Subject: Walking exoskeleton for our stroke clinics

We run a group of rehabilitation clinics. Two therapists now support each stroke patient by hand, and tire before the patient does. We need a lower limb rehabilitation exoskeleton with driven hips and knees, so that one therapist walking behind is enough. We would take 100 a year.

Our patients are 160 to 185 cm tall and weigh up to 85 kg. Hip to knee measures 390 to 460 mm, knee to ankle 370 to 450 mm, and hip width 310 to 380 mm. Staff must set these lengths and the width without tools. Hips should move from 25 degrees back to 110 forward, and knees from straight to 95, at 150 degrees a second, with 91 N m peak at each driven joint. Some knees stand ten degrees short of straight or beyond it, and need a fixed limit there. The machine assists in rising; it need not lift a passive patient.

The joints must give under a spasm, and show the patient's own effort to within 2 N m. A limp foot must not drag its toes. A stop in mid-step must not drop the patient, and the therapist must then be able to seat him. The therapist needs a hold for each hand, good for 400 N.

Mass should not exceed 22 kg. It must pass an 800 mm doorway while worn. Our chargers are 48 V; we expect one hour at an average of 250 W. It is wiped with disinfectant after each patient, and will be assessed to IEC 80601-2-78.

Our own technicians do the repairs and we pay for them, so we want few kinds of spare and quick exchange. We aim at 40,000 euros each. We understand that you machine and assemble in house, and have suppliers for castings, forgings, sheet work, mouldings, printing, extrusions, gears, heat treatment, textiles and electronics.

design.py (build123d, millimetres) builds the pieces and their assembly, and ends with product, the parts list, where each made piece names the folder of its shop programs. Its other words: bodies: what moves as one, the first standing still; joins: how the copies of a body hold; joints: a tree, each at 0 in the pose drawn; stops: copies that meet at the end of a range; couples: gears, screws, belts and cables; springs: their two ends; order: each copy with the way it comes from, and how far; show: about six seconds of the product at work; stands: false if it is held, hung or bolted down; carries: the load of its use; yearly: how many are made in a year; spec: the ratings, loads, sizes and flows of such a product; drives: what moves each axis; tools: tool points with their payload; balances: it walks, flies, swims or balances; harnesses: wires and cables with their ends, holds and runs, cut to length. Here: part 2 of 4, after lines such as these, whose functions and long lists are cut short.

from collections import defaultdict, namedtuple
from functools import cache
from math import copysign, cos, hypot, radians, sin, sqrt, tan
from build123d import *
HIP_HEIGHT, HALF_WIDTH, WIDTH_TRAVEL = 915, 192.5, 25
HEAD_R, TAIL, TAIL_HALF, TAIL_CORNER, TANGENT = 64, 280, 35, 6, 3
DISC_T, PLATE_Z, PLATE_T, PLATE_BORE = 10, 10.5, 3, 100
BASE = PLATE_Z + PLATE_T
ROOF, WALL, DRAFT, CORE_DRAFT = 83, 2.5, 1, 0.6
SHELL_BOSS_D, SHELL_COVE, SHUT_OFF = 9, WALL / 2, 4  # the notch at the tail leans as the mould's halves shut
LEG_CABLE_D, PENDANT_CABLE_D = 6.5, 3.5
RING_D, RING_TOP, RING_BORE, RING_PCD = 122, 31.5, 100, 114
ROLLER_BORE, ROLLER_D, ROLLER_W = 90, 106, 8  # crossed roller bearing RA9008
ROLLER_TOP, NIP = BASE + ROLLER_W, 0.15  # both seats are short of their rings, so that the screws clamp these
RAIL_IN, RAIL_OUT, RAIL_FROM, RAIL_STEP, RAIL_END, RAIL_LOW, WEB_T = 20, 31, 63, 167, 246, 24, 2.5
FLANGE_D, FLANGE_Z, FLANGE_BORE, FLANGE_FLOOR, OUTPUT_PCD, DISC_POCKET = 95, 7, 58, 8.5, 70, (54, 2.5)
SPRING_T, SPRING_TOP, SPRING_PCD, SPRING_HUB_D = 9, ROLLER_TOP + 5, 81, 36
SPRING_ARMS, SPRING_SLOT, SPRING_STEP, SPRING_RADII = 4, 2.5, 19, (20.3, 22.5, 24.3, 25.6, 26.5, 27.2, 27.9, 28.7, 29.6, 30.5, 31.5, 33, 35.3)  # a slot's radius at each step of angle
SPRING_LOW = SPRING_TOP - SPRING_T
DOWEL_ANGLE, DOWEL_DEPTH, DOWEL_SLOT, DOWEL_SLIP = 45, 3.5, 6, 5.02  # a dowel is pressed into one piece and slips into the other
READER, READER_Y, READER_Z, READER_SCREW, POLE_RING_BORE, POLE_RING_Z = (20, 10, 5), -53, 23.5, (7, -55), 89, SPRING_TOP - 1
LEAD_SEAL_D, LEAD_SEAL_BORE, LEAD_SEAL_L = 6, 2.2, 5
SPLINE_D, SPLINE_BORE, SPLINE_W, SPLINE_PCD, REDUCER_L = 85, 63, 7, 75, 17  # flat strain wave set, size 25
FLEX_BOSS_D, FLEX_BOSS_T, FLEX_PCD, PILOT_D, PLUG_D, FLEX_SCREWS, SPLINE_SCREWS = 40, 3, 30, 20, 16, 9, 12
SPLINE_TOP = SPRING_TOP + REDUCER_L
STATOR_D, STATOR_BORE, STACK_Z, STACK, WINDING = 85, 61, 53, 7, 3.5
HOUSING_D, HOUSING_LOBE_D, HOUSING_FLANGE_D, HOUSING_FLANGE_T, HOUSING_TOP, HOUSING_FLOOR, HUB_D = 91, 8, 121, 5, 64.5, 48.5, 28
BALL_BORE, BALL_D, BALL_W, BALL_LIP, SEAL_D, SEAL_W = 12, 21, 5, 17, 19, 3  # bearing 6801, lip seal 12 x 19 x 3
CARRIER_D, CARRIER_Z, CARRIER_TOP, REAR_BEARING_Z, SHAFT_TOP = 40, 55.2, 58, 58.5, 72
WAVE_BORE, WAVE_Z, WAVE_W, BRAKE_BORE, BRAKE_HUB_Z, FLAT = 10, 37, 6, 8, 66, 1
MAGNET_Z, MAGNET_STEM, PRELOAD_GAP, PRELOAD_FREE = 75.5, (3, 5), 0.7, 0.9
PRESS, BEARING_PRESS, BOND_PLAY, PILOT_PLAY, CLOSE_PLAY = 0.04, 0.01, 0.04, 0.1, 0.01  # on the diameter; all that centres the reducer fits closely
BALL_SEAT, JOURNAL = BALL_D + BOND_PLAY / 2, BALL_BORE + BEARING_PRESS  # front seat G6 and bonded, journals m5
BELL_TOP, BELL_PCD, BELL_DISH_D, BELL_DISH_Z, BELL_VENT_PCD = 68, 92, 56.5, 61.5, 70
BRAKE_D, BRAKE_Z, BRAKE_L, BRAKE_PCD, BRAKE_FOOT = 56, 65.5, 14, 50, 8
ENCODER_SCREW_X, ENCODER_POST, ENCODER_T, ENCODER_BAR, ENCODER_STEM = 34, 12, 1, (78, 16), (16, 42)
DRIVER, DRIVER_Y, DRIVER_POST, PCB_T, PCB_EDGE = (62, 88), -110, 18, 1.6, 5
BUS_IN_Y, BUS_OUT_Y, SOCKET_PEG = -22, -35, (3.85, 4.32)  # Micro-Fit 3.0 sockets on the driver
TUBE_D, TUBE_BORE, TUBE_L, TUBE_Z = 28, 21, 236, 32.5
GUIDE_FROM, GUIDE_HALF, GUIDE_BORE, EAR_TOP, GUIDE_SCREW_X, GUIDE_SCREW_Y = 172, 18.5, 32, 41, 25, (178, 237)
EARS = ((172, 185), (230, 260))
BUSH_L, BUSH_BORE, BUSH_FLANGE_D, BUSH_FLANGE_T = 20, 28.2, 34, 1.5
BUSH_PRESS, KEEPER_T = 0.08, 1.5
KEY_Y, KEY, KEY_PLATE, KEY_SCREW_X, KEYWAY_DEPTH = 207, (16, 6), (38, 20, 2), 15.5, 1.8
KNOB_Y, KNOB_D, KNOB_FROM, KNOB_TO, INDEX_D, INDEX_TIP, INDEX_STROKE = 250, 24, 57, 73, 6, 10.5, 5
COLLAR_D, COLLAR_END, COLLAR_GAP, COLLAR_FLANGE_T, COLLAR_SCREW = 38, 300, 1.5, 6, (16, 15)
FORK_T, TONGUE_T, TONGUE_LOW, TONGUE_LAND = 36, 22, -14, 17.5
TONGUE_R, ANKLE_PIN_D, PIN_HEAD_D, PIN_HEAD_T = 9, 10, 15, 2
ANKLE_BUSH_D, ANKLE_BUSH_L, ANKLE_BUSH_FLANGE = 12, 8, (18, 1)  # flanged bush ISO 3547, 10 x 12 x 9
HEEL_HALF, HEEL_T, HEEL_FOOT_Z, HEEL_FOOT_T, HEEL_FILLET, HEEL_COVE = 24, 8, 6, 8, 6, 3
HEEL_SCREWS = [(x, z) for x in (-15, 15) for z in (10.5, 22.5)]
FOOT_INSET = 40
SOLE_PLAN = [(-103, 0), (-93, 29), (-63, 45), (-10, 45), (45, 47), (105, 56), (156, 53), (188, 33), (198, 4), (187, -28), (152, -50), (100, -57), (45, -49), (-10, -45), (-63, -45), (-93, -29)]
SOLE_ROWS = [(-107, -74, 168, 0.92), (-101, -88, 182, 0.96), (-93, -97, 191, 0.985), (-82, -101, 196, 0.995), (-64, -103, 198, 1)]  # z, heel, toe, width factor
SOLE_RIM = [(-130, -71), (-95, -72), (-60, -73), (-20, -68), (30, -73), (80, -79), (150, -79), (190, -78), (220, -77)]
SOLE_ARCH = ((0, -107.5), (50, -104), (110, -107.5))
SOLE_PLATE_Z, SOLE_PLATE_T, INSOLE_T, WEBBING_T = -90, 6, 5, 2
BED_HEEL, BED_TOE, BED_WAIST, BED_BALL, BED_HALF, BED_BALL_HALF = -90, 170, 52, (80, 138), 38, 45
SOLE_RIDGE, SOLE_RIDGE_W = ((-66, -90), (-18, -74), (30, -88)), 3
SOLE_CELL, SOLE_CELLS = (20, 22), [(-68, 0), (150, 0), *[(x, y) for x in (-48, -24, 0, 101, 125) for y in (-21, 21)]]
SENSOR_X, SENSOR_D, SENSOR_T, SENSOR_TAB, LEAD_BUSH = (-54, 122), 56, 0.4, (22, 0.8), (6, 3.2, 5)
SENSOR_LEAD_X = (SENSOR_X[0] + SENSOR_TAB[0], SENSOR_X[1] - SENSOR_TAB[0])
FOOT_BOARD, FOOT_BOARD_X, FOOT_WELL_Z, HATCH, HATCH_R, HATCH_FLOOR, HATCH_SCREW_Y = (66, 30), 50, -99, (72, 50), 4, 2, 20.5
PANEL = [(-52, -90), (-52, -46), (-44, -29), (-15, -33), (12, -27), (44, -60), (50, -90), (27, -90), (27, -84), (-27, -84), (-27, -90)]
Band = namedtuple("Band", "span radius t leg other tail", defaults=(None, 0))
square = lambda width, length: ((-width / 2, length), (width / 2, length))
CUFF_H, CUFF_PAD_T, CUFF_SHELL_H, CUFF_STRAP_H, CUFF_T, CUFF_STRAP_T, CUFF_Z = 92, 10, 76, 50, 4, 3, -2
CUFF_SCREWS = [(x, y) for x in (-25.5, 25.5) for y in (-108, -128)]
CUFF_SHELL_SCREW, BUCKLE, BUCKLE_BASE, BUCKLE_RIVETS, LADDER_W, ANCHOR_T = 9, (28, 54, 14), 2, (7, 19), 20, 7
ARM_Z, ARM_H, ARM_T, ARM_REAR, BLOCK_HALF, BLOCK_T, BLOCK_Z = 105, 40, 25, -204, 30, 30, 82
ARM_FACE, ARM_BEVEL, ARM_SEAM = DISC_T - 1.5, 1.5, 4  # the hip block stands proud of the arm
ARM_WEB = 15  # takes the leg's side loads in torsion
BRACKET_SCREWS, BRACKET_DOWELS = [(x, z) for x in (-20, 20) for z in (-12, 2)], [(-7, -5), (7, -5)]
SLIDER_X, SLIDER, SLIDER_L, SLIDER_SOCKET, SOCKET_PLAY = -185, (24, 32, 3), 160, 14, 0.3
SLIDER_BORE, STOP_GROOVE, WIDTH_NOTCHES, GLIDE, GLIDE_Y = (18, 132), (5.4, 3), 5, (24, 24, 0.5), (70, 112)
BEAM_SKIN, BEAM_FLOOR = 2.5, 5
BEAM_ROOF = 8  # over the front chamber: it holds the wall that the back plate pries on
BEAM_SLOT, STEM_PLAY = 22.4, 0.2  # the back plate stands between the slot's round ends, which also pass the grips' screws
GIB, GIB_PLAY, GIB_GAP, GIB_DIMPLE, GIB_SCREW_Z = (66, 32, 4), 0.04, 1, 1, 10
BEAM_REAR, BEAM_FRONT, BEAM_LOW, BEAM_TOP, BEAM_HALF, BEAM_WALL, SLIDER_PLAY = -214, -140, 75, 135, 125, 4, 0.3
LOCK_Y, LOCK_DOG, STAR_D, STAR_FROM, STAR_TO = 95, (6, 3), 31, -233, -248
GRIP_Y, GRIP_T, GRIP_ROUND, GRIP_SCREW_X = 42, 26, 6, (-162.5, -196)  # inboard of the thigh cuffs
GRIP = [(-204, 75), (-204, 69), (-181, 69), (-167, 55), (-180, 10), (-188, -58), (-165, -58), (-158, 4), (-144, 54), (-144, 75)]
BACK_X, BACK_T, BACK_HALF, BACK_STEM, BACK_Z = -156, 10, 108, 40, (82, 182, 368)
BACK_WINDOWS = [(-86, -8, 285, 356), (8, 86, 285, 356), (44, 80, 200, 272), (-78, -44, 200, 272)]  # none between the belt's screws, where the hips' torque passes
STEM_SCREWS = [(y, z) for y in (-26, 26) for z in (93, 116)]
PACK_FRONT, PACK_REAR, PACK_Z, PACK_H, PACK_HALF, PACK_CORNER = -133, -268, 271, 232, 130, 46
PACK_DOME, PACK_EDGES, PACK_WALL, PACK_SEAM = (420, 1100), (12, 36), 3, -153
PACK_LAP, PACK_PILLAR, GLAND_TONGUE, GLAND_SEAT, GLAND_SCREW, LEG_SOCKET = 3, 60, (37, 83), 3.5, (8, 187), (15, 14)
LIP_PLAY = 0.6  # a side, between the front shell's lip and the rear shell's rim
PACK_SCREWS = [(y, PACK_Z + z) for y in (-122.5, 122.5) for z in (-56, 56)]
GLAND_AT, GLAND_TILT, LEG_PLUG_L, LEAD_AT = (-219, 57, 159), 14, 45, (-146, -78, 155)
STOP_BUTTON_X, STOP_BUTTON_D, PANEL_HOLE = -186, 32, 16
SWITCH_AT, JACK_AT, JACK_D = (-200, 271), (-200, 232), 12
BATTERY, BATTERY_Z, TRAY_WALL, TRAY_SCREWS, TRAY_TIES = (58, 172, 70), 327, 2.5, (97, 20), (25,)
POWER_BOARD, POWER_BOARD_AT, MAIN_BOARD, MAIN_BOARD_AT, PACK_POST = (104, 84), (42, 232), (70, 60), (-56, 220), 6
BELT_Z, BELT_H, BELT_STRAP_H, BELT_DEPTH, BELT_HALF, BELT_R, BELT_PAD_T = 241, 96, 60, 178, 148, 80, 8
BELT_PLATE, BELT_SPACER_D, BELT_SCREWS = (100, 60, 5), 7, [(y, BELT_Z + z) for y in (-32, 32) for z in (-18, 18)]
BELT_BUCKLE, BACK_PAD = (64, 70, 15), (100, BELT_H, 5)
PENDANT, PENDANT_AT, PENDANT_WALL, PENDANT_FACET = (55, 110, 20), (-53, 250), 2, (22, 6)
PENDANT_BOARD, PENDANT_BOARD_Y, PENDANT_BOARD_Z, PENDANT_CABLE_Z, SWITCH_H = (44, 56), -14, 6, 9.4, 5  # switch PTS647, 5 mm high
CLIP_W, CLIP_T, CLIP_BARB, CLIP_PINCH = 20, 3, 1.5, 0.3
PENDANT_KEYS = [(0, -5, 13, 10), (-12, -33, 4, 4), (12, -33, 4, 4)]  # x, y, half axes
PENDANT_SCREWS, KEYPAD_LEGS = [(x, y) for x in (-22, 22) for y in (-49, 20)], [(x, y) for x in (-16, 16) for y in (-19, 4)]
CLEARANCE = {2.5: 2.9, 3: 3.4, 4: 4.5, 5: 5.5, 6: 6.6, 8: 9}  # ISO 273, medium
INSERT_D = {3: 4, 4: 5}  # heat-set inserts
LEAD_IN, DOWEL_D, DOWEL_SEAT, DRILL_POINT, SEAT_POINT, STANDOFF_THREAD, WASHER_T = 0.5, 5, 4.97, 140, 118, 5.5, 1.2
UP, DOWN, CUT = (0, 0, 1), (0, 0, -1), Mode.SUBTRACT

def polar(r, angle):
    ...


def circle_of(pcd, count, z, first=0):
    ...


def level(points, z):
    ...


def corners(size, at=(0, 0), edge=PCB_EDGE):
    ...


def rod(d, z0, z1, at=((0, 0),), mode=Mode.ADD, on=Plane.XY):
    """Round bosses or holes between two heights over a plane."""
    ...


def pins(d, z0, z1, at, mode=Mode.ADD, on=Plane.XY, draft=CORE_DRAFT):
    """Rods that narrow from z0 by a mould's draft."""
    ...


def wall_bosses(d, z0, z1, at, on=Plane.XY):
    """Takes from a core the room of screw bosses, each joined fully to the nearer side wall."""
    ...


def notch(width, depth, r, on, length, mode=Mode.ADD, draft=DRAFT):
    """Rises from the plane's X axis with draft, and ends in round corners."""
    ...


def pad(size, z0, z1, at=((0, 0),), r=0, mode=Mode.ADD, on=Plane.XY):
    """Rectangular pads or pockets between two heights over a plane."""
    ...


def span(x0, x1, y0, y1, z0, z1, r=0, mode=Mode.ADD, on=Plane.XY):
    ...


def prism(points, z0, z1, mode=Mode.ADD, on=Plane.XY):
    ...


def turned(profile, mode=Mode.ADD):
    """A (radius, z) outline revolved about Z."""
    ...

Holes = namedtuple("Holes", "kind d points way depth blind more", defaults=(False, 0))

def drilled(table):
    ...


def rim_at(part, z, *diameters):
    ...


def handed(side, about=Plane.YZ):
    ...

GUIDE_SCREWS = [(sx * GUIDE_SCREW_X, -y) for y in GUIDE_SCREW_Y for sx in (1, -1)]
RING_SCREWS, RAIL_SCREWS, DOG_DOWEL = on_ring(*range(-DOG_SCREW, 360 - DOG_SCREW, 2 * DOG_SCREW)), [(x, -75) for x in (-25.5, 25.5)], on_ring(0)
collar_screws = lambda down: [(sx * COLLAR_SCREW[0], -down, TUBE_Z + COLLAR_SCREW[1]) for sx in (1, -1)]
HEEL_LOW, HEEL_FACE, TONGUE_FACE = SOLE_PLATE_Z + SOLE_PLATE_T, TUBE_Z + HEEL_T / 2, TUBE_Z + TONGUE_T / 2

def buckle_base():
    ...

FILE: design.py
def make_strap_anchor():
    """The strap's other end is let out through this loop."""
    w, h, _ = BUCKLE
    with BuildPart() as p:
        buckle_base()
        pad((w / 2, h), BUCKLE_BASE, ANCHOR_T, [(w / 4, 0)], 3)
        pad((w, h - 6), BUCKLE_BASE, BUCKLE_BASE + CUFF_STRAP_T, mode=CUT)
    return p.part


BELT_STRAP = Band(BELT_DEPTH, BELT_R, WEBBING_T, square(BELT_STRAP_H, BELT_HALF - 1))
BELT_STRAP_HOLES = (Holes("drill", CLEARANCE[4], [(-BELT_DEPTH / 2, z - BELT_Z, BELT_HALF - y) for y, z in BELT_SCREWS if y > 0], (1, 0, 0), WEBBING_T),)
BELT_PAD = Band(BELT_DEPTH - 2 * WEBBING_T, BELT_R - WEBBING_T, BELT_PAD_T, square(BELT_H, BELT_HALF - 3), square(BELT_H, BELT_HALF - 3 - BELT_PLATE[0] / 2))


def make_belt_buckle():
    """Side-release buckle."""
    w, h, t = BELT_BUCKLE
    with BuildPart() as p:
        pad(BELT_BUCKLE, 0, t, r=6)
        fillet(p.edges().group_by(Axis.Z)[-1], 4)
        pad((16, 8), 3, t, [(8, sy * h / 2) for sy in (1, -1)], 3, CUT)
        pad((3, h - 10), 0, t, [(sx * (w / 2 - 7), 0) for sx in (1, -1)], mode=CUT)
        pad((w, h - 8), 2.5, t - 3, mode=CUT)
        pad((1, h), t - 2, t, [(-8, 0)], mode=CUT)
    return p.part


def make_strap_buckle():
    with BuildPart() as p:
        pad((22, 28), 0, 4, r=3)
        fillet(p.edges().group_by(Axis.Z)[-1], 1.5)
        pad((3, 22), 0, 4, [(-5, 0), (5, 0)], mode=CUT)
    return p.part


# ---- Sandal
@cache
def footbed(inset=0):
    heel = BED_HEEL + BED_HALF
    with BuildSketch() as s:
        with BuildLine():
            ThreePointArc((heel, BED_HALF), (BED_HEEL, 0), (heel, -BED_HALF))
            ThreePointArc((BED_BALL[1], BED_BALL_HALF), (BED_TOE, 0), (BED_BALL[1], -BED_BALL_HALF))
            for sy in (1, -1):
                Polyline((heel, sy * BED_HALF), (BED_WAIST, sy * BED_HALF), *[(x, sy * BED_BALL_HALF) for x in BED_BALL])
        make_face()
        if inset:
            offset(amount=-inset)
    return s.sketch


@cache
def sole_body():
    heel, toe = SOLE_ROWS[-1][1:3]
    with BuildPart() as p:
        for z, x0, x1, wide in SOLE_ROWS:
            with BuildSketch(Plane.XY.offset(z)):
                with BuildLine():
                    Spline([(x0 + (x - heel) * (x1 - x0) / (toe - heel), y * wide) for x, y in SOLE_PLAN[::-1]], periodic=True)
                make_face()
        wider = scale(loft(), (1, 1.02, 1), about=(0, 0, 0), mode=Mode.PRIVATE)
        with BuildSketch(Plane.XZ):
            with BuildLine(mode=Mode.PRIVATE):
                ridge = ThreePointArc(*SOLE_RIDGE)
            SlotArc(ridge, SOLE_RIDGE_W)
        add((extrude(amount=HEAD_R, both=True, mode=Mode.PRIVATE) & wider).solids())
        with BuildSketch(Plane.XZ):
            with BuildLine():
                ThreePointArc(*SOLE_ARCH)
                Line(SOLE_ARCH[0], SOLE_ARCH[2])
            make_face()
        extrude(amount=HEAD_R, both=True, mode=CUT)
    return p.part


@cache
def sole_hollow():
    """All that the sole leaves open from above: over its rim, the footbed, the hatch, the way of the leads and the cells that lighten it."""
    with BuildPart() as p:
        with BuildSketch(Plane.XZ):
            with BuildLine():
                Spline(SOLE_RIM)
                Polyline(SOLE_RIM[0], (SOLE_RIM[0][0], -40), (SOLE_RIM[-1][0], -40), SOLE_RIM[-1])
            make_face()
        extrude(amount=85, both=True)
        extrude(Plane.XY.offset(SOLE_PLATE_Z) * footbed(), 40, dir=UP)
        half = [(HEEL_HALF + 0.5, -60), (HEEL_HALF + 0.5, -BED_HALF - 3), (HEEL_HALF + 4.5, 1 - BED_HALF)]
        with BuildSketch(Plane.XY.offset(SOLE_PLATE_Z)):
            Polygon(*half, *[(-x, y) for x, y in half[::-1]], align=None)
        extrude(amount=40, dir=UP, taper=-SHUT_OFF)  # the heel bracket's notch; the mould's halves shut on its flanks
        span(SENSOR_LEAD_X[0] - 8, SENSOR_LEAD_X[1] + 8, -6, 6, FOOT_WELL_Z, SOLE_PLATE_Z, 2)
        pad((HATCH[0] + 0.6, HATCH[1] + 0.6), SOLE_ROWS[0][0], SOLE_PLATE_Z, [(FOOT_BOARD_X, 0)], HATCH_R)
        pad(SOLE_CELL, FOOT_WELL_Z, SOLE_PLATE_Z, SOLE_CELLS, 3)
    return p.part


def make_sole(side):
    with BuildPart() as p:
        add(sole_body())
        add(sole_hollow(), mode=CUT)
        handed(side, Plane.XZ)
    return p.part


HATCH_SCREWS = [(FOOT_BOARD_X, sy * HATCH_SCREW_Y) for sy in (1, -1)]
sole_plate_holes = lambda side: (Holes("sunk", 5, [(x, -side * (FOOT_INSET + z), SOLE_PLATE_Z) for x, z in HEEL_SCREWS], UP, SOLE_PLATE_T),
                                 Holes("tap", 3, level(HATCH_SCREWS, SOLE_PLATE_Z), UP, SOLE_PLATE_T))


def make_sole_plate(side, holes=None):
    with BuildPart() as p:
        extrude(Plane.XY.offset(SOLE_PLATE_Z) * footbed(WEBBING_T + 0.2), SOLE_PLATE_T, dir=UP)
        span(-HEEL_HALF, HEEL_HALF, -FOOT_INSET - HEEL_FACE, 0, SOLE_PLATE_Z, HEEL_LOW, 2)
        fillet(p.edges().filter_by(Axis.Z).filter_by(lambda e: abs(abs(e.center().X) - HEEL_HALF) < 0.01 and -BED_HALF < e.center().Y < 0), HEEL_FILLET)
        rod(LEAD_BUSH[0] + PILOT_PLAY, SOLE_PLATE_Z, HEEL_LOW, [(x, 0) for x in SENSOR_LEAD_X], CUT)
        handed(side, Plane.XZ)
        drilled(sole_plate_holes(side) if holes is None else holes)
    return p.part


def make_sole_hatch():
    """Carries the foot board under the arch, and comes off with it for a new coin cell."""
    low, middle = FOOT_WELL_Z - HATCH_FLOOR, [(FOOT_BOARD_X, 0)]
    with BuildPart() as p:
        pad(HATCH, low, SOLE_PLATE_Z, middle, HATCH_R)
        pad((FOOT_BOARD[0] + 2, FOOT_BOARD[1] + 2), FOOT_WELL_Z, SOLE_PLATE_Z, middle, 2, CUT)
        pad((HATCH[0], 12), FOOT_WELL_Z, SOLE_PLATE_Z, middle, mode=CUT)
        drilled([Holes("sunk", 3, level(HATCH_SCREWS, low), UP, SOLE_PLATE_Z - low)])
    return p.part


def make_insole():
    with BuildPart() as p:
        extrude(footbed(WEBBING_T), INSOLE_T, dir=UP)
    return p.part


def make_sandal_panel():
    with BuildPart() as p:
        prism(PANEL, 0, WEBBING_T)
    return p.part


# ---- Pelvic frame
def side_arm_holes(side):
    top = ARM_Z + ARM_H / 2
    return (Holes("sunk", 8, [(side * SLIDER_X, ARM_Z, ARM_FACE)], DOWN, ARM_T - SLIDER_SOCKET),
            Holes("cbore", 6, [(x, top, z) for x, z in BRACKET_SCREWS], (0, -1, 0), top - BLOCK_Z, more=top - BLOCK_Z - 20),
            Holes("ream", DOWEL_SEAT, [(x, BLOCK_Z, z) for x, z in BRACKET_DOWELS], (0, 1, 0), 8.5, True))


def make_side_arm(side, holes=None):
    """Drawn in the hip module's axes."""
    inner = DISC_T - ARM_T
    with BuildPart() as p:
        span(ARM_REAR, 0, ARM_Z - ARM_H / 2, ARM_Z + ARM_H / 2, inner, ARM_FACE, 3)
        chamfer(p.edges().group_by(Axis.Z)[-1], ARM_BEVEL)
        span(-BLOCK_HALF - ARM_SEAM, 0, 0, 2 * ARM_Z, ARM_FACE - ARM_BEVEL, ARM_FACE, mode=CUT)
        span(-BLOCK_HALF, BLOCK_HALF, BLOCK_Z, ARM_Z + ARM_H / 2, DISC_T - BLOCK_T, DISC_T)
        pad((SLIDER[0] + SOCKET_PLAY, SLIDER[1] + SOCKET_PLAY), inner, inner + SLIDER_SOCKET, [(SLIDER_X, ARM_Z)], SLIDER[2] + SOCKET_PLAY / 2, CUT)
        span(SLIDER_X + 20, -BLOCK_HALF - 8, ARM_Z - 15, ARM_Z + 15, inner, ARM_FACE - ARM_WEB, 7, CUT)
        handed(side)
        drilled(side_arm_holes(side) if holes is None else holes)
    return p.part


SLIDER_END = HALF_WIDTH + DISC_T - ARM_T + SLIDER_SOCKET
SLIDER_HOLES = (
    Holes("tap", 8, [(0, 0, 0)], DOWN, 19, True), Holes("drill", SLIDER_BORE[0], [(0, 0, -SLIDER_L)], UP, SLIDER_BORE[1], True),
    Holes("drill", LOCK_DOG[0] + 0.1, [(-SLIDER[0] / 2, 0, LOCK_Y - SLIDER_END + WIDTH_TRAVEL * (2 * k / (WIDTH_NOTCHES - 1) - 1)) for k in range(WIDTH_NOTCHES)], (1, 0, 0), 4))


def make_width_slider(holes=SLIDER_HOLES):
    """The lock knob's dog enters one of the notches; a screw in the groove underneath ends the travel."""
    with BuildPart() as p:
        pad(SLIDER, -SLIDER_L, 0, r=SLIDER[2])
        for way in (1, -1):  # one for each hand
            with BuildSketch(Plane.XZ.offset(way * SLIDER[1] / 2)):
                with Locations((0, LOCK_Y - SLIDER_END)):
                    SlotOverall(2 * WIDTH_TRAVEL + 5.1, STOP_GROOVE[0], rotation=90)
            extrude(amount=-way * STOP_GROOVE[1], mode=CUT)
        drilled(holes)
    return p.part


GIB_FACE, GIB_Y = SLIDER_X - (SLIDER[0] + GIB_PLAY) / 2 - GLIDE[2], sum(GLIDE_Y) / 2
WAY_REAR, WAY_FRONT, WAY_HALF = round(GIB_FACE - GIB[2] - GIB_GAP, 1), 2 * SLIDER_X - GIB_FACE, (SLIDER[1] + SLIDER_PLAY) / 2 + GLIDE[2]
gib_screws = lambda sy: [(sy * y, ARM_Z + sz * GIB_SCREW_Z) for y in GLIDE_Y for sz in (1, -1)]
GIB_HOLES = (Holes("drill", CLEARANCE[8], [(LOCK_Y - GIB_Y, 0, GIB[2])], DOWN, GIB[2]),
             Holes("flat", 5.2, [(y - GIB_Y, z - ARM_Z, GIB[2]) for y, z in gib_screws(1)], DOWN, GIB_DIMPLE, True))
BEAM_VOIDS = (  # the slideway, and the chambers before, over and under it
    (WAY_REAR, WAY_FRONT, ARM_Z - WAY_HALF, ARM_Z + WAY_HALF), (WAY_FRONT + BEAM_WALL, BACK_X + BACK_T, BEAM_LOW + BEAM_WALL, BEAM_TOP - BEAM_ROOF),
    (BEAM_REAR + BEAM_WALL, WAY_FRONT, ARM_Z + WAY_HALF + BEAM_SKIN, BEAM_TOP - BEAM_SKIN), (BEAM_REAR + 9, WAY_FRONT, BEAM_LOW + BEAM_FLOOR, ARM_Z - WAY_HALF - BEAM_SKIN))


@cache
def beam_section():
    with BuildSketch() as s:
        Polygon((BEAM_REAR, BEAM_TOP), (BEAM_REAR, BEAM_LOW + 9), (BEAM_REAR + 9, BEAM_LOW), (BEAM_FRONT, BEAM_LOW), (BEAM_FRONT, BEAM_TOP - 7), (BEAM_FRONT - 5, BEAM_TOP), align=None)
        fillet(s.vertices(), 1.5)
        for x0, x1, z0, z1 in BEAM_VOIDS:
            with Locations((x0, z0)):
                RectangleRounded(x1 - x0, z1 - z0, 0.5, align=Align.MIN, mode=CUT)
    return s.sketch


BEAM_SLOT_FLOOR = BEAM_TOP - BEAM_ROOF - 1
GRIP_SCREWS = [(GRIP_SCREW_X[0], sy * GRIP_Y) for sy in (1, -1)]
BEAM_HOLES = (
    Holes("drill", CLEARANCE[6], level(GRIP_SCREWS, BEAM_LOW), UP, BEAM_WALL),
    Holes("tap", 5, [(GRIP_SCREW_X[1], sy * GRIP_Y, BEAM_LOW) for sy in (1, -1)], UP, BEAM_FLOOR),
    Holes("tap", 5, [(SLIDER_X, sy * LOCK_Y, BEAM_LOW) for sy in (1, -1)], UP, ARM_Z - WAY_HALF - BEAM_LOW),
    Holes("tap", 5, [(BEAM_REAR, y, z) for sy in (1, -1) for y, z in gib_screws(sy)], (1, 0, 0), WAY_REAR - BEAM_REAR),
    Holes("sunk", 6, [(BEAM_FRONT, y, z) for y, z in STEM_SCREWS], (-1, 0, 0), BEAM_FRONT - BACK_X - BACK_T),
    Holes("tap", 8, [(BEAM_REAR, sy * LOCK_Y, ARM_Z) for sy in (1, -1)], (1, 0, 0), WAY_REAR - BEAM_REAR))


def make_crossbeam(holes=BEAM_HOLES):
    with BuildPart() as p:
        extrude(Plane.XZ * beam_section(), BEAM_HALF, both=True)
        with BuildSketch(Plane.XY.offset(BEAM_TOP)):
            with Locations((BACK_X + BACK_T - BEAM_SLOT / 2, 0)):
                SlotCenterToCenter(2 * BACK_STEM + STEM_PLAY, BEAM_SLOT, rotation=90)
        extrude(amount=BEAM_SLOT_FLOOR - BEAM_TOP, mode=CUT)
        drilled(holes)
    return p.part


GRIP_HOLES = (Holes("tap", 6, [(GRIP_SCREW_X[0], 0, BEAM_LOW)], DOWN, 14, True), Holes("sunk", 5, [(GRIP_SCREW_X[1], 0, GRIP[1][1])], UP, BEAM_LOW - GRIP[1][1]))


@cache
def grip_outline():
    with BuildSketch() as s:
        Polygon(*GRIP, align=None)
        for ks, r in (((2, 3), 12), ((4, 7, 8), 40), ((5, 6), GRIP_ROUND + 1)):
            fillet([v for v in s.vertices() if any(hypot(v.X - GRIP[k][0], v.Y - GRIP[k][1]) < 0.01 for k in ks)], r)
    return s.sketch


def make_grip(holes=GRIP_HOLES):
    with BuildPart() as p:
        with BuildSketch(Plane.XZ):
            add(grip_outline())
            with Locations((GRIP[0][0], BEAM_LOW)):
                Rectangle(GRIP[-1][0] - GRIP[0][0], 2 * GRIP_ROUND, align=Align.MIN)
        extrude(amount=GRIP_T / 2, both=True)
        fillet([e for k in (0, -1) for e in p.edges().group_by(Axis.Y)[k] if e.center().Z < BEAM_LOW + GRIP_ROUND], GRIP_ROUND)
        split(bisect_by=Plane.XY.offset(BEAM_LOW), keep=Keep.BOTTOM)
        drilled(holes)
    return p.part


LOCK_TIP = SLIDER_X - SLIDER[0] / 2 + LOCK_DOG[1]


def make_star_knob():
    dog, neck, top = LOCK_DOG[0] / 2, LOCK_TIP - STAR_FROM, LOCK_TIP - STAR_TO
    with BuildPart() as p:
        turned([(0, 0), (dog - LEAD_IN, 0), (dog, LEAD_IN), (dog, LOCK_DOG[1]), (4, LOCK_DOG[1]), (4, neck - 12), (8, neck - 12), (8, neck),
                (STAR_D / 2, neck), (STAR_D / 2, top), (0, top)])
        fillet(rim_at(p, top, STAR_D) + rim_at(p, neck, STAR_D), 3)
        rod(8, neck, top, circle_of(STAR_D + 3, 6, 0), CUT)
    return p.part


# ---- Backpack
def seam_face(inset):
    with BuildSketch(Plane.YZ.offset(PACK_SEAM)) as s:
        with Locations((0, PACK_Z)):
            RectangleRounded(2 * (PACK_HALF - inset), PACK_H - 2 * inset, PACK_CORNER - inset)
    return s.sketch.face()


@cache
def pack_body(inset):
    across, upright = PACK_DOME
    with BuildPart() as p:
        with BuildSketch(Plane.XY.offset(PACK_Z)):
            with Locations((PACK_REAR + across, 0)):
                Circle(across - inset)
            with Locations((PACK_REAR, 0)):
                Rectangle(2 * (PACK_FRONT - PACK_REAR + 20), 3 * PACK_HALF, mode=Mode.INTERSECT)
        axis = Axis((PACK_REAR + upright, 0, PACK_Z), (0, 1, 0))
        add(revolve(axis=axis, revolution_arc=30, mode=Mode.PRIVATE).rotate(axis, -15))
        behind, before = (Solid.extrude_taper(face, (x - PACK_SEAM, 0, 0), DRAFT) for face, x in ((-seam_face(inset), PACK_REAR - 5), (seam_face(inset), PACK_FRONT - inset)))
        add(behind + before, mode=Mode.INTERSECT)
        fillet(p.faces().sort_by(Axis.X)[0].edges(), PACK_EDGES[1] - inset)
        fillet(p.faces().sort_by(Axis.X)[-1].edges(), PACK_EDGES[0] - inset)
    return p.part


def stem_slot():
    span(BACK_X - 0.5, BACK_X + BACK_T + 0.5, -BACK_STEM - 6, BACK_STEM + 6, BEAM_TOP, BACK_Z[1], 3.4)


def gland_tongue(side, gap, mode=Mode.ADD):
    notch(GLAND_TONGUE[0] + 2 * gap, GLAND_TONGUE[1] + gap, 8, Plane((PACK_SEAM, -side * GLAND_AT[1], BEAM_TOP), (0, 1, 0), UP), BACK_Z[1] - BEAM_TOP, mode, SHUT_OFF)


@cache
def floor_notches(rear):
    """What a shell's floor leaves open for the back plate's stem and the gland brackets. The underside leans, so that the core stands in the cavity as a wedge."""
    way, depth = (-1, GLAND_TONGUE[1]) if rear else (1, BACK_T)
    with BuildPart() as p:
        stem_slot()
        for side in (1, -1) * rear:
            gland_tongue(side, 0.4)
        split(bisect_by=Plane((PACK_SEAM + way * depth, 0, PACK_Z - PACK_H / 2 - 1), z_dir=(-way * tan(radians(SHUT_OFF)), 0, 1)))
    return p.part


@cache
def front_body():
    """The front shell before it is hollowed, with the lip that enters the rear shell."""
    with BuildPart() as p:
        add(pack_body(0))
        split(bisect_by=Plane.YZ.offset(PACK_SEAM))
        extrude(seam_face((PACK_WALL + LIP_PLAY) / 2), 0.3 - PACK_LAP)
        pins(6.5, PACK_SEAM + 3, PACK_FRONT, PACK_SCREWS, CUT, Plane.YZ, -DRAFT)
    return p.part


@cache
def front_hollow():
    with BuildPart() as p:
        add(pack_body(PACK_WALL))
        split(bisect_by=Plane.YZ.offset(PACK_SEAM))
        wall_bosses(11, PACK_SEAM, PACK_FRONT, PACK_SCREWS, Plane.YZ)
        extrude(seam_face(PACK_WALL), -PACK_LAP)
        pins(12, BACK_X + BACK_T, PACK_FRONT, BELT_SCREWS, CUT, Plane.YZ, -DRAFT)
        pins(BELT_SPACER_D + 0.6, BACK_X + BACK_T, PACK_FRONT + 1, BELT_SCREWS, on=Plane.YZ)
        rod(CLEARANCE[3], PACK_SEAM, PACK_SEAM + 3, PACK_SCREWS, on=Plane.YZ)
        add(floor_notches(rear=False))
    return p.part


PACK_FRONT_HOLES = (Holes("drill", PENDANT_CABLE_D + 2, [LEAD_AT], UP, PACK_WALL + 1),)
PACK_REAR_HOLES = tuple(Holes("drill", d, [(x, sy * PACK_HALF, z)], (0, -sy, 0), PACK_WALL + 2)
                        for d, (x, z), sy in ((PANEL_HOLE + 0.5, (STOP_BUTTON_X, PACK_Z), -1), (PANEL_HOLE + 0.5, SWITCH_AT, 1), (JACK_D + 0.5, JACK_AT, 1)))


def make_pack_front():
    with BuildPart() as p:
        add(front_body())
        add(front_hollow(), mode=CUT)
        drilled(PACK_FRONT_HOLES)
    return p.part


@cache
def rear_body():
    with BuildPart() as p:
        add(pack_body(0))
        split(bisect_by=Plane.YZ.offset(PACK_SEAM), keep=Keep.BOTTOM)
    return p.part


@cache
def rear_hollow():
    seat = PACK_SEAM - PACK_PILLAR
    with BuildPart() as p:
        add(pack_body(PACK_WALL))
        wall_bosses(8.5, seat, PACK_REAR, PACK_SCREWS, Plane.YZ)
        pins(INSERT_D[3], seat, seat - 22, PACK_SCREWS, on=Plane.YZ)
        extrude(seam_face((PACK_WALL - LIP_PLAY) / 2), PACK_LAP, both=True)
        add(floor_notches(rear=True))
    return p.part


def make_pack_rear():
    with BuildPart() as p:
        add(rear_body())
        add(rear_hollow(), mode=CUT)
        drilled(PACK_REAR_HOLES)
    return p.part


GLANDS = {side: Plane((GLAND_AT[0], -side * GLAND_AT[1], GLAND_AT[2]), (0, 1, 0), (-sin(radians(GLAND_TILT)), 0, -cos(radians(GLAND_TILT)))) for side in (1, -1)}
GLAND_SCREWS = {side: [(-side * GLAND_AT[1] + sy * GLAND_SCREW[0], GLAND_SCREW[1]) for sy in (1, -1)] for side in (1, -1)}


def make_gland_bracket(side):
    """A tongue of the backpack's floor that stays on the back plate with its socket when the rear shell comes off"""
    y, floor = -side * GLAND_AT[1], PACK_Z - PACK_H / 2 + 2
    with BuildPart() as p:
        add(pack_body(0))
        add(pack_body(PACK_WALL), mode=CUT)
        gland_tongue(side, 0, Mode.INTERSECT)
        split(bisect_by=Plane.YZ.offset(BACK_X), keep=Keep.BOTTOM)
        span(BACK_X - PACK_WALL, BACK_X, y - 13, y + 13, floor, GLAND_SCREW[1] + 4)
        prism([(BACK_X - 1, floor), (BACK_X - 48, floor + 1), (BACK_X - 1, BACK_Z[1])], -y - 1.5, -y + 1.5, on=Plane.XZ)
        rod(23, -GLAND_SEAT, 0, on=GLANDS[side])
        for d, z0, z1 in ((19, 0, 8), (LEG_SOCKET[0] + 0.4, -GLAND_SEAT, 0), (21, -12, -GLAND_SEAT)):
            rod(d, z0, z1, mode=CUT, on=GLANDS[side])
        rod(CLEARANCE[3], BACK_X - PACK_WALL, BACK_X, GLAND_SCREWS[side], CUT, Plane.YZ)
    return p.part


def make_stop_button():
    with BuildPart() as p:
        turned([(0, -28), (7, -28), (7, -12), (PANEL_HOLE / 2, -12), (PANEL_HOLE / 2, 0), (11, 0), (11, 7), (STOP_BUTTON_D / 2, 9), (STOP_BUTTON_D / 2, 16), (10, 20), (0, 20)])
        fillet(rim_at(p, 16, STOP_BUTTON_D) + rim_at(p, 20, 20), 3)
    return p.part


# ---- Pendant; origin in the middle of its back, Y up, Z outward
def pendant_block(inset, z0, mode):
    w, h, t = PENDANT
    with BuildPart() as p:
        pad((w - 2 * inset, h - 2 * inset), z0, t - inset, r=7 - inset)
        prism([(PENDANT_FACET[0], t - inset), (h / 2, t - inset - PENDANT_FACET[1]), (h / 2, t)], -w, w, CUT, Plane.YZ)
    add(p.part, mode=mode)


def keys(grow, z0, z1, mode):
    with BuildSketch(Plane.XY.offset(z0)) as s:
        for x, y, a, b in PENDANT_KEYS:
            with Locations((x, y)):
                Circle(a + grow) if a == b else Ellipse(a + grow, b + grow)
    extrude(s.sketch, z1 - z0, mode=mode)


def make_pendant_case():
    w, h, t = PENDANT
    with BuildPart() as p:
        pendant_block(0, PENDANT_WALL + 1, Mode.ADD)
        pendant_block(PENDANT_WALL, 0, CUT)
        rod(7.4, PENDANT_WALL + 1, t - 1, PENDANT_SCREWS)
        rod(1.7, 0, 12, PENDANT_SCREWS, CUT)
        keys(2, t - 1, t + 0.8, Mode.ADD)
        keys(0.4, t - 3, t + 1, CUT)
        rod(7.5, h / 2 - 1, h / 2 + 4, [(0, PENDANT_CABLE_Z)], on=Plane.XZ)
        rod(PENDANT_CABLE_D, h / 2 - 4, h / 2 + 4, [(0, PENDANT_CABLE_Z)], CUT, Plane.XZ)
    return p.part


def make_pendant_back():
    """With the clip that pinches the belt's webbing and hooks under its lower edge."""
    over = BELT_Z + BELT_STRAP_H / 2 - PENDANT_AT[1]
    under, pinch, back = over - BELT_STRAP_H - 0.2, CLIP_PINCH - WEBBING_T, -WEBBING_T - CLIP_T
    x = PACK_FRONT + BELT_DEPTH / 2 - PENDANT_AT[0]
    posts = corners(PENDANT_BOARD, (0, PENDANT_BOARD_Y), 3.5)
    with BuildPart() as p:
        pad(PENDANT, 0, PENDANT_WALL + 1, r=7)
        rod(5.5, 1, PENDANT_BOARD_Z, posts)
        rod(1.7, 0, PENDANT_BOARD_Z, posts, CUT)
        rod(2.5, 0, 4, PENDANT_SCREWS, CUT)
        rod(4.8, 0, 1.8, PENDANT_SCREWS, CUT)
        prism([(over, 1), (over, -WEBBING_T), (under, pinch), (under - 1, pinch + CLIP_BARB), (under - 8, back + 1), (under - 8, back), (over + 4, back), (over + 4, 1)],
              x - CLIP_W / 2, x + CLIP_W / 2, on=Plane.YZ)
    return p.part


def make_keypad():
    """Three keys on one thin web, each with a stem over its switch. Four legs on the board hold it against the case."""
    under = PENDANT[2] - PENDANT_WALL
    with BuildPart() as p:
        span(-19, 19, -41, 10, under - 0.8, under, 3)
        keys(0, under, PENDANT[2] + 1.8, Mode.ADD)
        chamfer(p.edges().group_by(Axis.Z)[-1], 0.8)
        pins(12, PENDANT[2] + 1.8, PENDANT[2] + 1, [PENDANT_KEYS[0][:2]], CUT, draft=60)  # dish of the walk key
        rod(3, PENDANT_BOARD_Z + PCB_T + SWITCH_H + 0.3, under - 0.8, PENDANT_KEYS)
        pins(3.5, under - 0.8, PENDANT_BOARD_Z + PCB_T, KEYPAD_LEGS)
    return p.part


# ---- Inside a module
READER_SCREWS = [(sx * READER_SCREW[0], READER_SCREW[1]) for sx in (1, -1)]
DRIVER_SCREWS = corners(DRIVER, (0, DRIVER_Y))
CHASSIS_HOLES = (
    Holes("tap", 4, level(RING_SCREWS, BASE + NIP), UP, 8, True), Holes("tap", 4, level(RAIL_SCREWS, BASE), UP, 8.5, True),
    Holes("ream", DOWEL_SEAT, level(DOG_DOWEL, BASE + NIP), UP, 6.5, True),
    Holes("tap", 5, level(CUFF_SCREWS, BASE), UP, 12, True), Holes("drill", CLEARANCE[5], level(GUIDE_SCREWS, BASE), UP, RAIL_LOW - BASE),
    Holes("tap", 4, circle_of(RING_PCD, 6, RING_TOP), DOWN, 9, True), Holes("tap", 3, level(DRIVER_SCREWS, RING_TOP), DOWN, 7, True),
    Holes("tap", 2.5, level(READER_SCREWS, READER_Z), DOWN, 6, True))


@cache
def chassis_outline(grow=0):
    with BuildSketch() as s:
        Circle(RING_D / 2 + grow)
        Rectangle(2 * (RAIL_OUT + grow), RAIL_END, align=(Align.CENTER, Align.MAX))
        fillet(s.vertices().filter_by(lambda v: -HEAD_R < v.Y < -1), 25 - grow)
        fillet(s.vertices().group_by(Axis.Y)[0], 4)
    return s.sketch

def make_chassis(holes=CHASSIS_HOLES, stock=0):
    with BuildPart() as p:
        extrude(Plane.XY.offset(BASE) * chassis_outline(), RING_TOP - BASE, dir=UP)
        span(-RAIL_IN, RAIL_IN, -TAIL, -RAIL_FROM, BASE + WEB_T, RING_TOP, 8.5, CUT)
        span(-RAIL_IN, RAIL_IN, -TAIL, 8 - GUIDE_FROM, BASE, RING_TOP, 8.5, CUT)
        span(-HEAD_R, HEAD_R, -TAIL, -RAIL_STEP, RAIL_LOW, RING_TOP, mode=CUT)
        rod(RING_BORE - 2 * stock, BASE, RING_TOP, mode=CUT)
        rod(ROLLER_D, BASE, ROLLER_TOP, mode=CUT)
        span(-HEAD_R, HEAD_R, -HEAD_R - 4, HEAD_R, BASE, BASE + NIP, mode=CUT)
        chamfer(rim_at(p, BASE + NIP, ROLLER_D), LEAD_IN)
        chamfer(rim_at(p, RING_TOP, RING_BORE - 2 * stock), LEAD_IN + stock)
        span(-READER[0] / 2 - 0.3, READER[0] / 2 + 0.3, READER_Y - READER[1] / 2 - 0.3, 0, READER_Z, RING_TOP, 2.1, CUT)  # the motor housing shuts this pocket
        drilled(holes)
    return p.part


FLANGE_TOP, ROLLER_SEAT = SPRING_LOW - NIP, (ROLLER_BORE - CLOSE_PLAY) / 2  # g5
FLANGE = [(0, FLANGE_Z), (FLANGE_D / 2 - LEAD_IN, FLANGE_Z), ((FLANGE_D - PILOT_PLAY) / 2, FLANGE_Z + LEAD_IN), ((FLANGE_D - PILOT_PLAY) / 2, BASE), (ROLLER_SEAT, BASE),
          (ROLLER_SEAT, FLANGE_TOP - LEAD_IN), (ROLLER_BORE / 2 - LEAD_IN, FLANGE_TOP), (FLANGE_BORE / 2, FLANGE_TOP), (FLANGE_BORE / 2, FLANGE_FLOOR), (0, FLANGE_FLOOR)]
FLANGE_HOLES = tuple(Holes(kind, d, circle_of(pcd, count, FLANGE_Z, first), UP, FLANGE_TOP - FLANGE_Z)
                     for kind, d, pcd, count, first in (("tap", 6, OUTPUT_PCD, 4, 0), ("ream", DOWEL_SEAT, SPRING_PCD, 2, DOWEL_ANGLE), ("tap", 4, SPRING_PCD, 8, 22.5)))


def make_output_flange(holes=FLANGE_HOLES):
    with BuildPart() as p:
        turned(FLANGE)
        drilled(holes)
    return p.part


SPIRAL = [polar(r, k * SPRING_STEP) for k, r in enumerate(SPRING_RADII)]
POLE_RING_SEAT = POLE_RING_BORE / 2 - PILOT_PLAY
TORSION_HOLES = (
    Holes("drill", CLEARANCE[4], circle_of(SPRING_PCD, 8, SPRING_TOP, 22.5), DOWN, SPRING_T), Holes("drill", DOWEL_D + 0.2, circle_of(SPRING_PCD, 8, SPRING_TOP), DOWN, SPRING_T),
    Holes("tap", 5, circle_of(FLEX_PCD, FLEX_SCREWS, SPRING_TOP), DOWN, SPRING_TOP - ROLLER_TOP))


def disc_profile(stock=0):
    """stock: what is left on for grinding."""
    bore, seat, top = PLUG_D / 2 - stock, ROLLER_SEAT + stock, SPRING_TOP + stock
    return [(SPRING_HUB_D / 2, SPRING_LOW), (seat - LEAD_IN - stock, SPRING_LOW), (seat, SPRING_LOW + LEAD_IN + stock), (seat, ROLLER_TOP), (FLANGE_D / 2, ROLLER_TOP), (FLANGE_D / 2, POLE_RING_Z),
            (POLE_RING_SEAT, POLE_RING_Z), (POLE_RING_SEAT, top), (bore, top), (bore, ROLLER_TOP), (SPRING_HUB_D / 2, ROLLER_TOP)]


def make_torsion_disc(stock=0, holes=TORSION_HOLES):
    """The series spring: four waisted spiral arms between hub and rim, 2050 N m/rad, which twist 2.5 degrees at peak torque and 910 MPa.
    They also let the flexspline float. The rim is centred in the output bearing's inner ring, and clamps it."""
    with BuildPart() as p:
        turned(disc_profile(stock))
        with BuildSketch(Plane.XY.offset(SPRING_LOW)):
            with BuildLine(mode=Mode.PRIVATE):
                spiral = Spline(SPIRAL)
            with PolarLocations(0, SPRING_ARMS):
                SlotArc(spiral, SPRING_SLOT)
        extrude(amount=SPRING_T + stock, dir=UP, mode=CUT)
        drilled(holes)
    return p.part


PLUG_TOP, PLUG_SEAT, PLUG_PILOT = SPRING_TOP + FLEX_BOSS_T, (PLUG_D + PRESS) / 2, (PILOT_D - CLOSE_PLAY) / 2
PLUG = [(0, ROLLER_TOP), (PLUG_D / 2 - LEAD_IN, ROLLER_TOP), (PLUG_SEAT, ROLLER_TOP + 1), (PLUG_SEAT, SPRING_TOP), (PLUG_PILOT, SPRING_TOP),
        (PLUG_PILOT, PLUG_TOP - LEAD_IN), (PILOT_D / 2 - LEAD_IN, PLUG_TOP), (0, PLUG_TOP)]
SLIDE_BUSH = [(BUSH_BORE / 2 + LEAD_IN, -BUSH_FLANGE_T), (BUSH_FLANGE_D / 2, -BUSH_FLANGE_T), (BUSH_FLANGE_D / 2, 0), ((GUIDE_BORE + BUSH_PRESS) / 2, 0),
              ((GUIDE_BORE + BUSH_PRESS) / 2, BUSH_L - 1), (GUIDE_BORE / 2 - LEAD_IN, BUSH_L), (BUSH_BORE / 2 + LEAD_IN, BUSH_L), (BUSH_BORE / 2, BUSH_L - LEAD_IN), (BUSH_BORE / 2, LEAD_IN - BUSH_FLANGE_T)]
ANKLE_BUSH = [(d / 2, z) for d, z in ((ANKLE_PIN_D, -ANKLE_BUSH_FLANGE[1]), (ANKLE_BUSH_FLANGE[0], -ANKLE_BUSH_FLANGE[1]), (ANKLE_BUSH_FLANGE[0], 0),
                                      (ANKLE_BUSH_D + PRESS, 0), (ANKLE_BUSH_D + PRESS, ANKLE_BUSH_L), (ANKLE_PIN_D, ANKLE_BUSH_L))]
ANKLE_PIN_L = FORK_T - 2 * PIN_HEAD_T - 0.2
ANKLE_PIN = [(0, -PIN_HEAD_T), (PIN_HEAD_D / 2 - LEAD_IN, -PIN_HEAD_T), (PIN_HEAD_D / 2, LEAD_IN - PIN_HEAD_T), (PIN_HEAD_D / 2, 0), (ANKLE_PIN_D / 2 - 0.02, 0),
             (ANKLE_PIN_D / 2 - 0.02, ANKLE_PIN_L - LEAD_IN), (ANKLE_PIN_D / 2 - LEAD_IN, ANKLE_PIN_L), (0, ANKLE_PIN_L)]
ANKLE_PIN_HOLES = (Holes("tap", 5, [(0, 0, ANKLE_PIN_L)], DOWN, 11, True),)
STEM_R, STEM_END = (MAGNET_STEM[0] - BOND_PLAY) / 2, SHAFT_TOP - MAGNET_STEM[1]
MAGNET_HOLDER = [(0, STEM_END), (STEM_R - 0.3, STEM_END), (STEM_R, STEM_END + 0.3), (STEM_R, SHAFT_TOP), (5.5, SHAFT_TOP), (5.5, MAGNET_Z + 1.2), (5.2, MAGNET_Z + 1.5), (0, MAGNET_Z + 1.5)]
MAGNET_SEAT = (Holes("flat", 6.1, [(0, 0, MAGNET_Z + 1.5)], DOWN, 1.5, True),)  # keeps the magnet off the steel shaft
SHAFT_END, WAVE_TOP, FRONT_SHOULDER = WAVE_Z + 0.3, WAVE_Z + WAVE_W, HOUSING_FLOOR + BALL_W
SHAFT_HOLES = (Holes("tap", 4, [(0, 0, SHAFT_END)], UP, 8, True), Holes("drill", MAGNET_STEM[0], [(0, 0, SHAFT_TOP)], DOWN, MAGNET_STEM[1] + 0.5, True))


def shaft_profile(journal=JOURNAL):
    wave, brake, carrier = ((d - BOND_PLAY) / 2 for d in (WAVE_BORE, BRAKE_BORE, CARRIER_D))
    return [(0, SHAFT_END), (wave - LEAD_IN, SHAFT_END), (wave, SHAFT_END + LEAD_IN), (wave, WAVE_TOP), (BALL_BORE / 2 - 0.3, WAVE_TOP), (journal / 2, WAVE_TOP + 0.8),
            (journal / 2, FRONT_SHOULDER), (7.25, FRONT_SHOULDER), (7.25, CARRIER_Z - 1), (CARRIER_D / 2 + 1.5, CARRIER_Z - 1), (CARRIER_D / 2 + 1.5, CARRIER_Z), (carrier, CARRIER_Z),
            (carrier, CARRIER_TOP - 0.3), (carrier - 0.3, CARRIER_TOP), (7.25, CARRIER_TOP), (7.25, REAR_BEARING_Z), (journal / 2, REAR_BEARING_Z), (journal / 2, BRAKE_HUB_Z - 1 - journal + JOURNAL),
            (BALL_BORE / 2 - LEAD_IN, BRAKE_HUB_Z), (brake, BRAKE_HUB_Z), (brake, SHAFT_TOP - LEAD_IN), (brake - LEAD_IN, SHAFT_TOP), (0, SHAFT_TOP)]


def make_rotor_shaft(journal=JOURNAL, holes=SHAFT_HOLES):
    """A flat at each end drives the wave generator and the brake hub."""
    with BuildPart() as p:
        turned(shaft_profile(journal))
        for d, z0, z1 in ((WAVE_BORE, SHAFT_END, WAVE_TOP), (BRAKE_BORE, BRAKE_HUB_Z, SHAFT_TOP)):
            span((d - BOND_PLAY) / 2 - FLAT, d, -d, d, z0, z1, mode=CUT)
        drilled(holes)
    return p.part


def make_turned(profile, holes=()):
    with BuildPart() as p:
        turned(profile)
        drilled(holes)
    return p.part


HOUSING_SEAT, SEAL_Z, LOBE_TIP = RING_TOP + HOUSING_FLANGE_T, SPLINE_TOP + 1, (BELL_PCD + HOUSING_LOBE_D + 1) / 2
HOUSING = [(RING_BORE / 2 - 2, RING_TOP - 2.5), (RING_BORE / 2 - LEAD_IN, RING_TOP - 2.5), (RING_BORE / 2 - CLOSE_PLAY, RING_TOP - 2), (RING_BORE / 2 - CLOSE_PLAY, RING_TOP),
           (HOUSING_FLANGE_D / 2, RING_TOP), (HOUSING_FLANGE_D / 2, HOUSING_SEAT), (LOBE_TIP, HOUSING_SEAT), (LOBE_TIP, HOUSING_TOP), (STATOR_D / 2 + LEAD_IN, HOUSING_TOP),
           (STATOR_D / 2, HOUSING_TOP - LEAD_IN), (STATOR_D / 2, STACK_Z), (BALL_D / 2 + 0.3, STACK_Z), (BALL_SEAT / 2, STACK_Z - 0.3), (BALL_SEAT / 2, HOUSING_FLOOR), (BALL_LIP / 2, HOUSING_FLOOR),
           (BALL_LIP / 2, SEAL_Z + SEAL_W), (SEAL_D / 2, SEAL_Z + SEAL_W), (SEAL_D / 2, SEAL_Z + LEAD_IN), (SEAL_D / 2 + 0.3, SEAL_Z), (SPLINE_BORE / 2 + 1.5, SEAL_Z),
           (SPLINE_BORE / 2 + 1.5, SPLINE_TOP), (SPLINE_D / 2, SPLINE_TOP), (SPLINE_D / 2, RING_TOP + 1), (SPLINE_D / 2 + 1, RING_TOP), (RING_BORE / 2 - 2, RING_TOP)]
HOUSING_HOLES = (
    Holes("drill", CLEARANCE[4], circle_of(RING_PCD, 6, RING_TOP), UP, HOUSING_FLANGE_T), Holes("tap", 3, circle_of(SPLINE_PCD, SPLINE_SCREWS, SPLINE_TOP), UP, HOUSING_FLOOR - SPLINE_TOP),
    Holes("tap", 3, circle_of(BELL_PCD, 4, HOUSING_TOP, 45), DOWN, 8, True), Holes("drill", LEAD_SEAL_D, [(0, READER_SCREW[1], RING_TOP)], UP, HOUSING_FLANGE_T))


@cache
def motor_outline():
    """Round, with a lobe for each screw of the end bell."""
    with BuildSketch() as s:
        Circle(HOUSING_D / 2)
        with PolarLocations(BELL_PCD / 2, 4, 45):
            Circle(HOUSING_LOBE_D / 2)
        fillet(s.vertices().filter_by(lambda v: abs(v.Y) > 1 and hypot(v.X, v.Y) < HOUSING_D / 2 + 0.01), 8.5)
    return s.sketch


def make_motor_housing(holes=HOUSING_HOLES):
    with BuildPart() as p:
        turned(HOUSING)
        with BuildSketch(Plane.XY.offset(HOUSING_SEAT)):
            Circle(HEAD_R)
            add(motor_outline(), mode=CUT)
        extrude(amount=HOUSING_TOP, mode=CUT)
        with BuildSketch(Plane.XY.offset(HOUSING_FLOOR)):  # room for the end turns
            Circle(STATOR_D / 2 - 1.5)
            Circle(HUB_D / 2, mode=CUT)
        extrude(amount=STACK_Z - HOUSING_FLOOR, mode=CUT)
        drilled(holes)
    return p.part


ENCODER_SCREWS = [(ENCODER_SCREW_X, 0), (-ENCODER_SCREW_X, 0)]
BELL_HOLES = (
    Holes("drill", CLEARANCE[3], circle_of(BELL_PCD, 4, BELL_TOP, 45), DOWN, BELL_TOP - HOUSING_TOP), Holes("tap", 3, level(ENCODER_SCREWS, BELL_TOP), DOWN, BELL_TOP - HOUSING_TOP),
    Holes("drill", 10, [v for first in (30, 60, 120, 150) for v in circle_of(BELL_VENT_PCD, 2, BELL_TOP, first)], DOWN, BELL_TOP - HOUSING_TOP),
    Holes("tap", 2.5, circle_of(BRAKE_PCD, 3, BRAKE_Z, 90), DOWN, BRAKE_Z - BELL_DISH_Z))


def make_end_bell(holes=BELL_HOLES):
    with BuildPart() as p:
        extrude(Plane.XY.offset(HOUSING_TOP) * motor_outline(), BELL_TOP - HOUSING_TOP, dir=UP)
        rod(STATOR_D - PILOT_PLAY, HOUSING_TOP - 2, HOUSING_TOP)
        rod(STATOR_D - 3.5, HOUSING_TOP - 2, HOUSING_TOP, mode=CUT)
        rod(STATOR_BORE - 1.5, BELL_DISH_Z, HOUSING_TOP)
        rod(HUB_D, REAR_BEARING_Z + 0.5, BELL_DISH_Z)
        rod(BELL_DISH_D, BRAKE_Z, BELL_TOP, mode=CUT)
        rod(BALL_D + BEARING_PRESS, REAR_BEARING_Z, REAR_BEARING_Z + BALL_W + PRELOAD_GAP, mode=CUT)  # the rear bearing slides on its wave washer
        rod(BALL_LIP, REAR_BEARING_Z, BELL_TOP, mode=CUT)
        chamfer(rim_at(p, REAR_BEARING_Z + 0.5, BALL_D + BEARING_PRESS) + rim_at(p, HOUSING_TOP - 2, STATOR_D - PILOT_PLAY), 0.3)
        drilled(holes)
    return p.part


GUIDE_TOP = TUBE_Z + GUIDE_HALF
KEY_SCREWS = [(KEY_SCREW_X, -KEY_Y), (-KEY_SCREW_X, -KEY_Y)]
GUIDE_HOLES = (
    Holes("tap", 5, level(GUIDE_SCREWS, RAIL_LOW), UP, EAR_TOP - RAIL_LOW), Holes("tap", 3, level(KEY_SCREWS, GUIDE_TOP), DOWN, 7, True),
    Holes("ream", GUIDE_BORE, [(0, -TAIL, TUBE_Z)], (0, 1, 0), TAIL - GUIDE_FROM), Holes("flat", BUSH_FLANGE_D + 0.5, [(0, -TAIL, TUBE_Z)], (0, 1, 0), BUSH_FLANGE_T, True),
    Holes("tap", 3, collar_screws(TAIL), (0, 1, 0), 8, True), Holes("tap", 3, collar_screws(GUIDE_FROM), (0, -1, 0), 8, True),
    Holes("flat", BUSH_FLANGE_D + 0.5, [(0, -GUIDE_FROM, TUBE_Z)], (0, -1, 0), BUSH_FLANGE_T, True),
    *[Holes("tap", 12, [(sx * RAIL_OUT, -KNOB_Y, TUBE_Z)], (-sx, 0, 0), RAIL_OUT - TUBE_D / 2, more=1.5) for sx in (1, -1)])


def make_slide_guide(holes=GUIDE_HOLES):
    with BuildPart() as p:
        span(0.05 - RAIL_IN, RAIL_IN - 0.05, -TAIL, -GUIDE_FROM, TUBE_Z - GUIDE_HALF, GUIDE_TOP)
        with BuildSketch(Plane.XY.offset(RAIL_LOW)) as s:
            with Locations((0, -GUIDE_FROM)):
                Rectangle(2 * RAIL_IN - 0.1, TAIL - GUIDE_FROM, align=(Align.CENTER, Align.MAX))
            for near, far in EARS:
                with Locations((0, -near)):
                    Rectangle(2 * RAIL_OUT, far - near, align=(Align.CENTER, Align.MAX))
            fillet(s.vertices().filter_by(lambda v: abs(v.X) < RAIL_IN and 1 - TAIL < v.Y < -1 - GUIDE_FROM), 8.5)
        extrude(amount=EAR_TOP - RAIL_LOW)
        with BuildSketch(Plane.XY.offset(GUIDE_TOP)):
            with Locations((0, -KEY_Y)):
                SlotOverall(KEY[0] + 0.05, KEY[1] + 0.05, rotation=90)
        extrude(amount=-4, mode=CUT)
        drilled(holes)
    return p.part


def make_bush_keeper():
    """Holds the upper slide bush by its flange, as the collar holds the lower."""
    with BuildPart() as p:
        span(-RAIL_IN - 1, RAIL_IN + 1, 0, RAIL_IN, 0, KEEPER_T, 2)
        rod(TUBE_D + 1.5, 0, KEEPER_T, mode=CUT)
        rod(CLEARANCE[3], 0, KEEPER_T, [(sx * COLLAR_SCREW[0], COLLAR_SCREW[1]) for sx in (1, -1)], CUT)
    return p.part


KEY_HOLES = (Holes("drill", CLEARANCE[3], [(sx * KEY_SCREW_X, 0, KEY_PLATE[2]) for sx in (1, -1)], DOWN, KEY_PLATE[2]),)


def make_slide_key(holes=KEY_HOLES):
    """Keeps the tube from turning and from pulling out."""
    with BuildPart() as p:
        pad(KEY_PLATE, 0, KEY_PLATE[2], r=3)
        with BuildSketch():
            SlotOverall(*KEY, rotation=90)
        extrude(amount=TUBE_D / 2 - KEYWAY_DEPTH + 0.2 - GUIDE_HALF)
        drilled(holes)
    return p.part


def make_board(size, edge=PCB_EDGE, hole=3.2):
    with BuildPart() as p:
        pad(size, 0, PCB_T, r=2)
        if hole:
            rod(hole, 0, PCB_T, corners(size, edge=edge), CUT)
    return p.part


def make_driver_board():
    with BuildPart() as p:
        add(make_board(DRIVER))
        rod(3, 0, PCB_T, [(sx * SOCKET_PEG[0], BUS_OUT_Y - SOCKET_PEG[1]) for sx in (1, -1)], CUT)
    return p.part


def make_encoder_board():
    """Fitted with its chip facing the shaft."""
    with BuildPart() as p:
        with BuildSketch() as s:
            Rectangle(*ENCODER_BAR)
            Rectangle(*ENCODER_STEM, align=(Align.CENTER, Align.MAX))
            fillet(s.vertices(), 2)
        extrude(amount=ENCODER_T)
        rod(3.2, 0, ENCODER_T, ENCODER_SCREWS, CUT)
    return p.part


# ---- Inside the backpack
TRAY_POINTS = [(sy * TRAY_SCREWS[0], BATTERY_Z + sz * TRAY_SCREWS[1]) for sy in (1, -1) for sz in (1, -1)]
PACK_POSTS = corners(POWER_BOARD, POWER_BOARD_AT) + corners(MAIN_BOARD, MAIN_BOARD_AT)
across = lambda x, points: [(x, y, z) for y, z in points]
BACK_HOLES = tuple(Holes("tap", d, across(BACK_X, points), (1, 0, 0), BACK_T) for d, points in ((6, STEM_SCREWS), (4, BELT_SCREWS + TRAY_POINTS), (3, PACK_POSTS + GLAND_SCREWS[1] + GLAND_SCREWS[-1])))


def make_back_plate(holes=BACK_HOLES):
    foot, low, top = BACK_Z
    with BuildPart() as p:
        span(-BACK_HALF, BACK_HALF, low, top, BACK_X, BACK_X + BACK_T, 20, on=Plane.YZ)
        span(-BACK_STEM, BACK_STEM, foot, top, BACK_X, BACK_X + BACK_T, 5, on=Plane.YZ)
        fillet(p.edges().filter_by(Axis.X).filter_by(lambda e: abs(e.center().Z - low) < 0.01 and abs(e.center().Y) < BACK_STEM + 1), 10)
        for window in BACK_WINDOWS:
            span(*window, BACK_X, BACK_X + BACK_T, 7, CUT, Plane.YZ)
        drilled(holes)
    return p.part
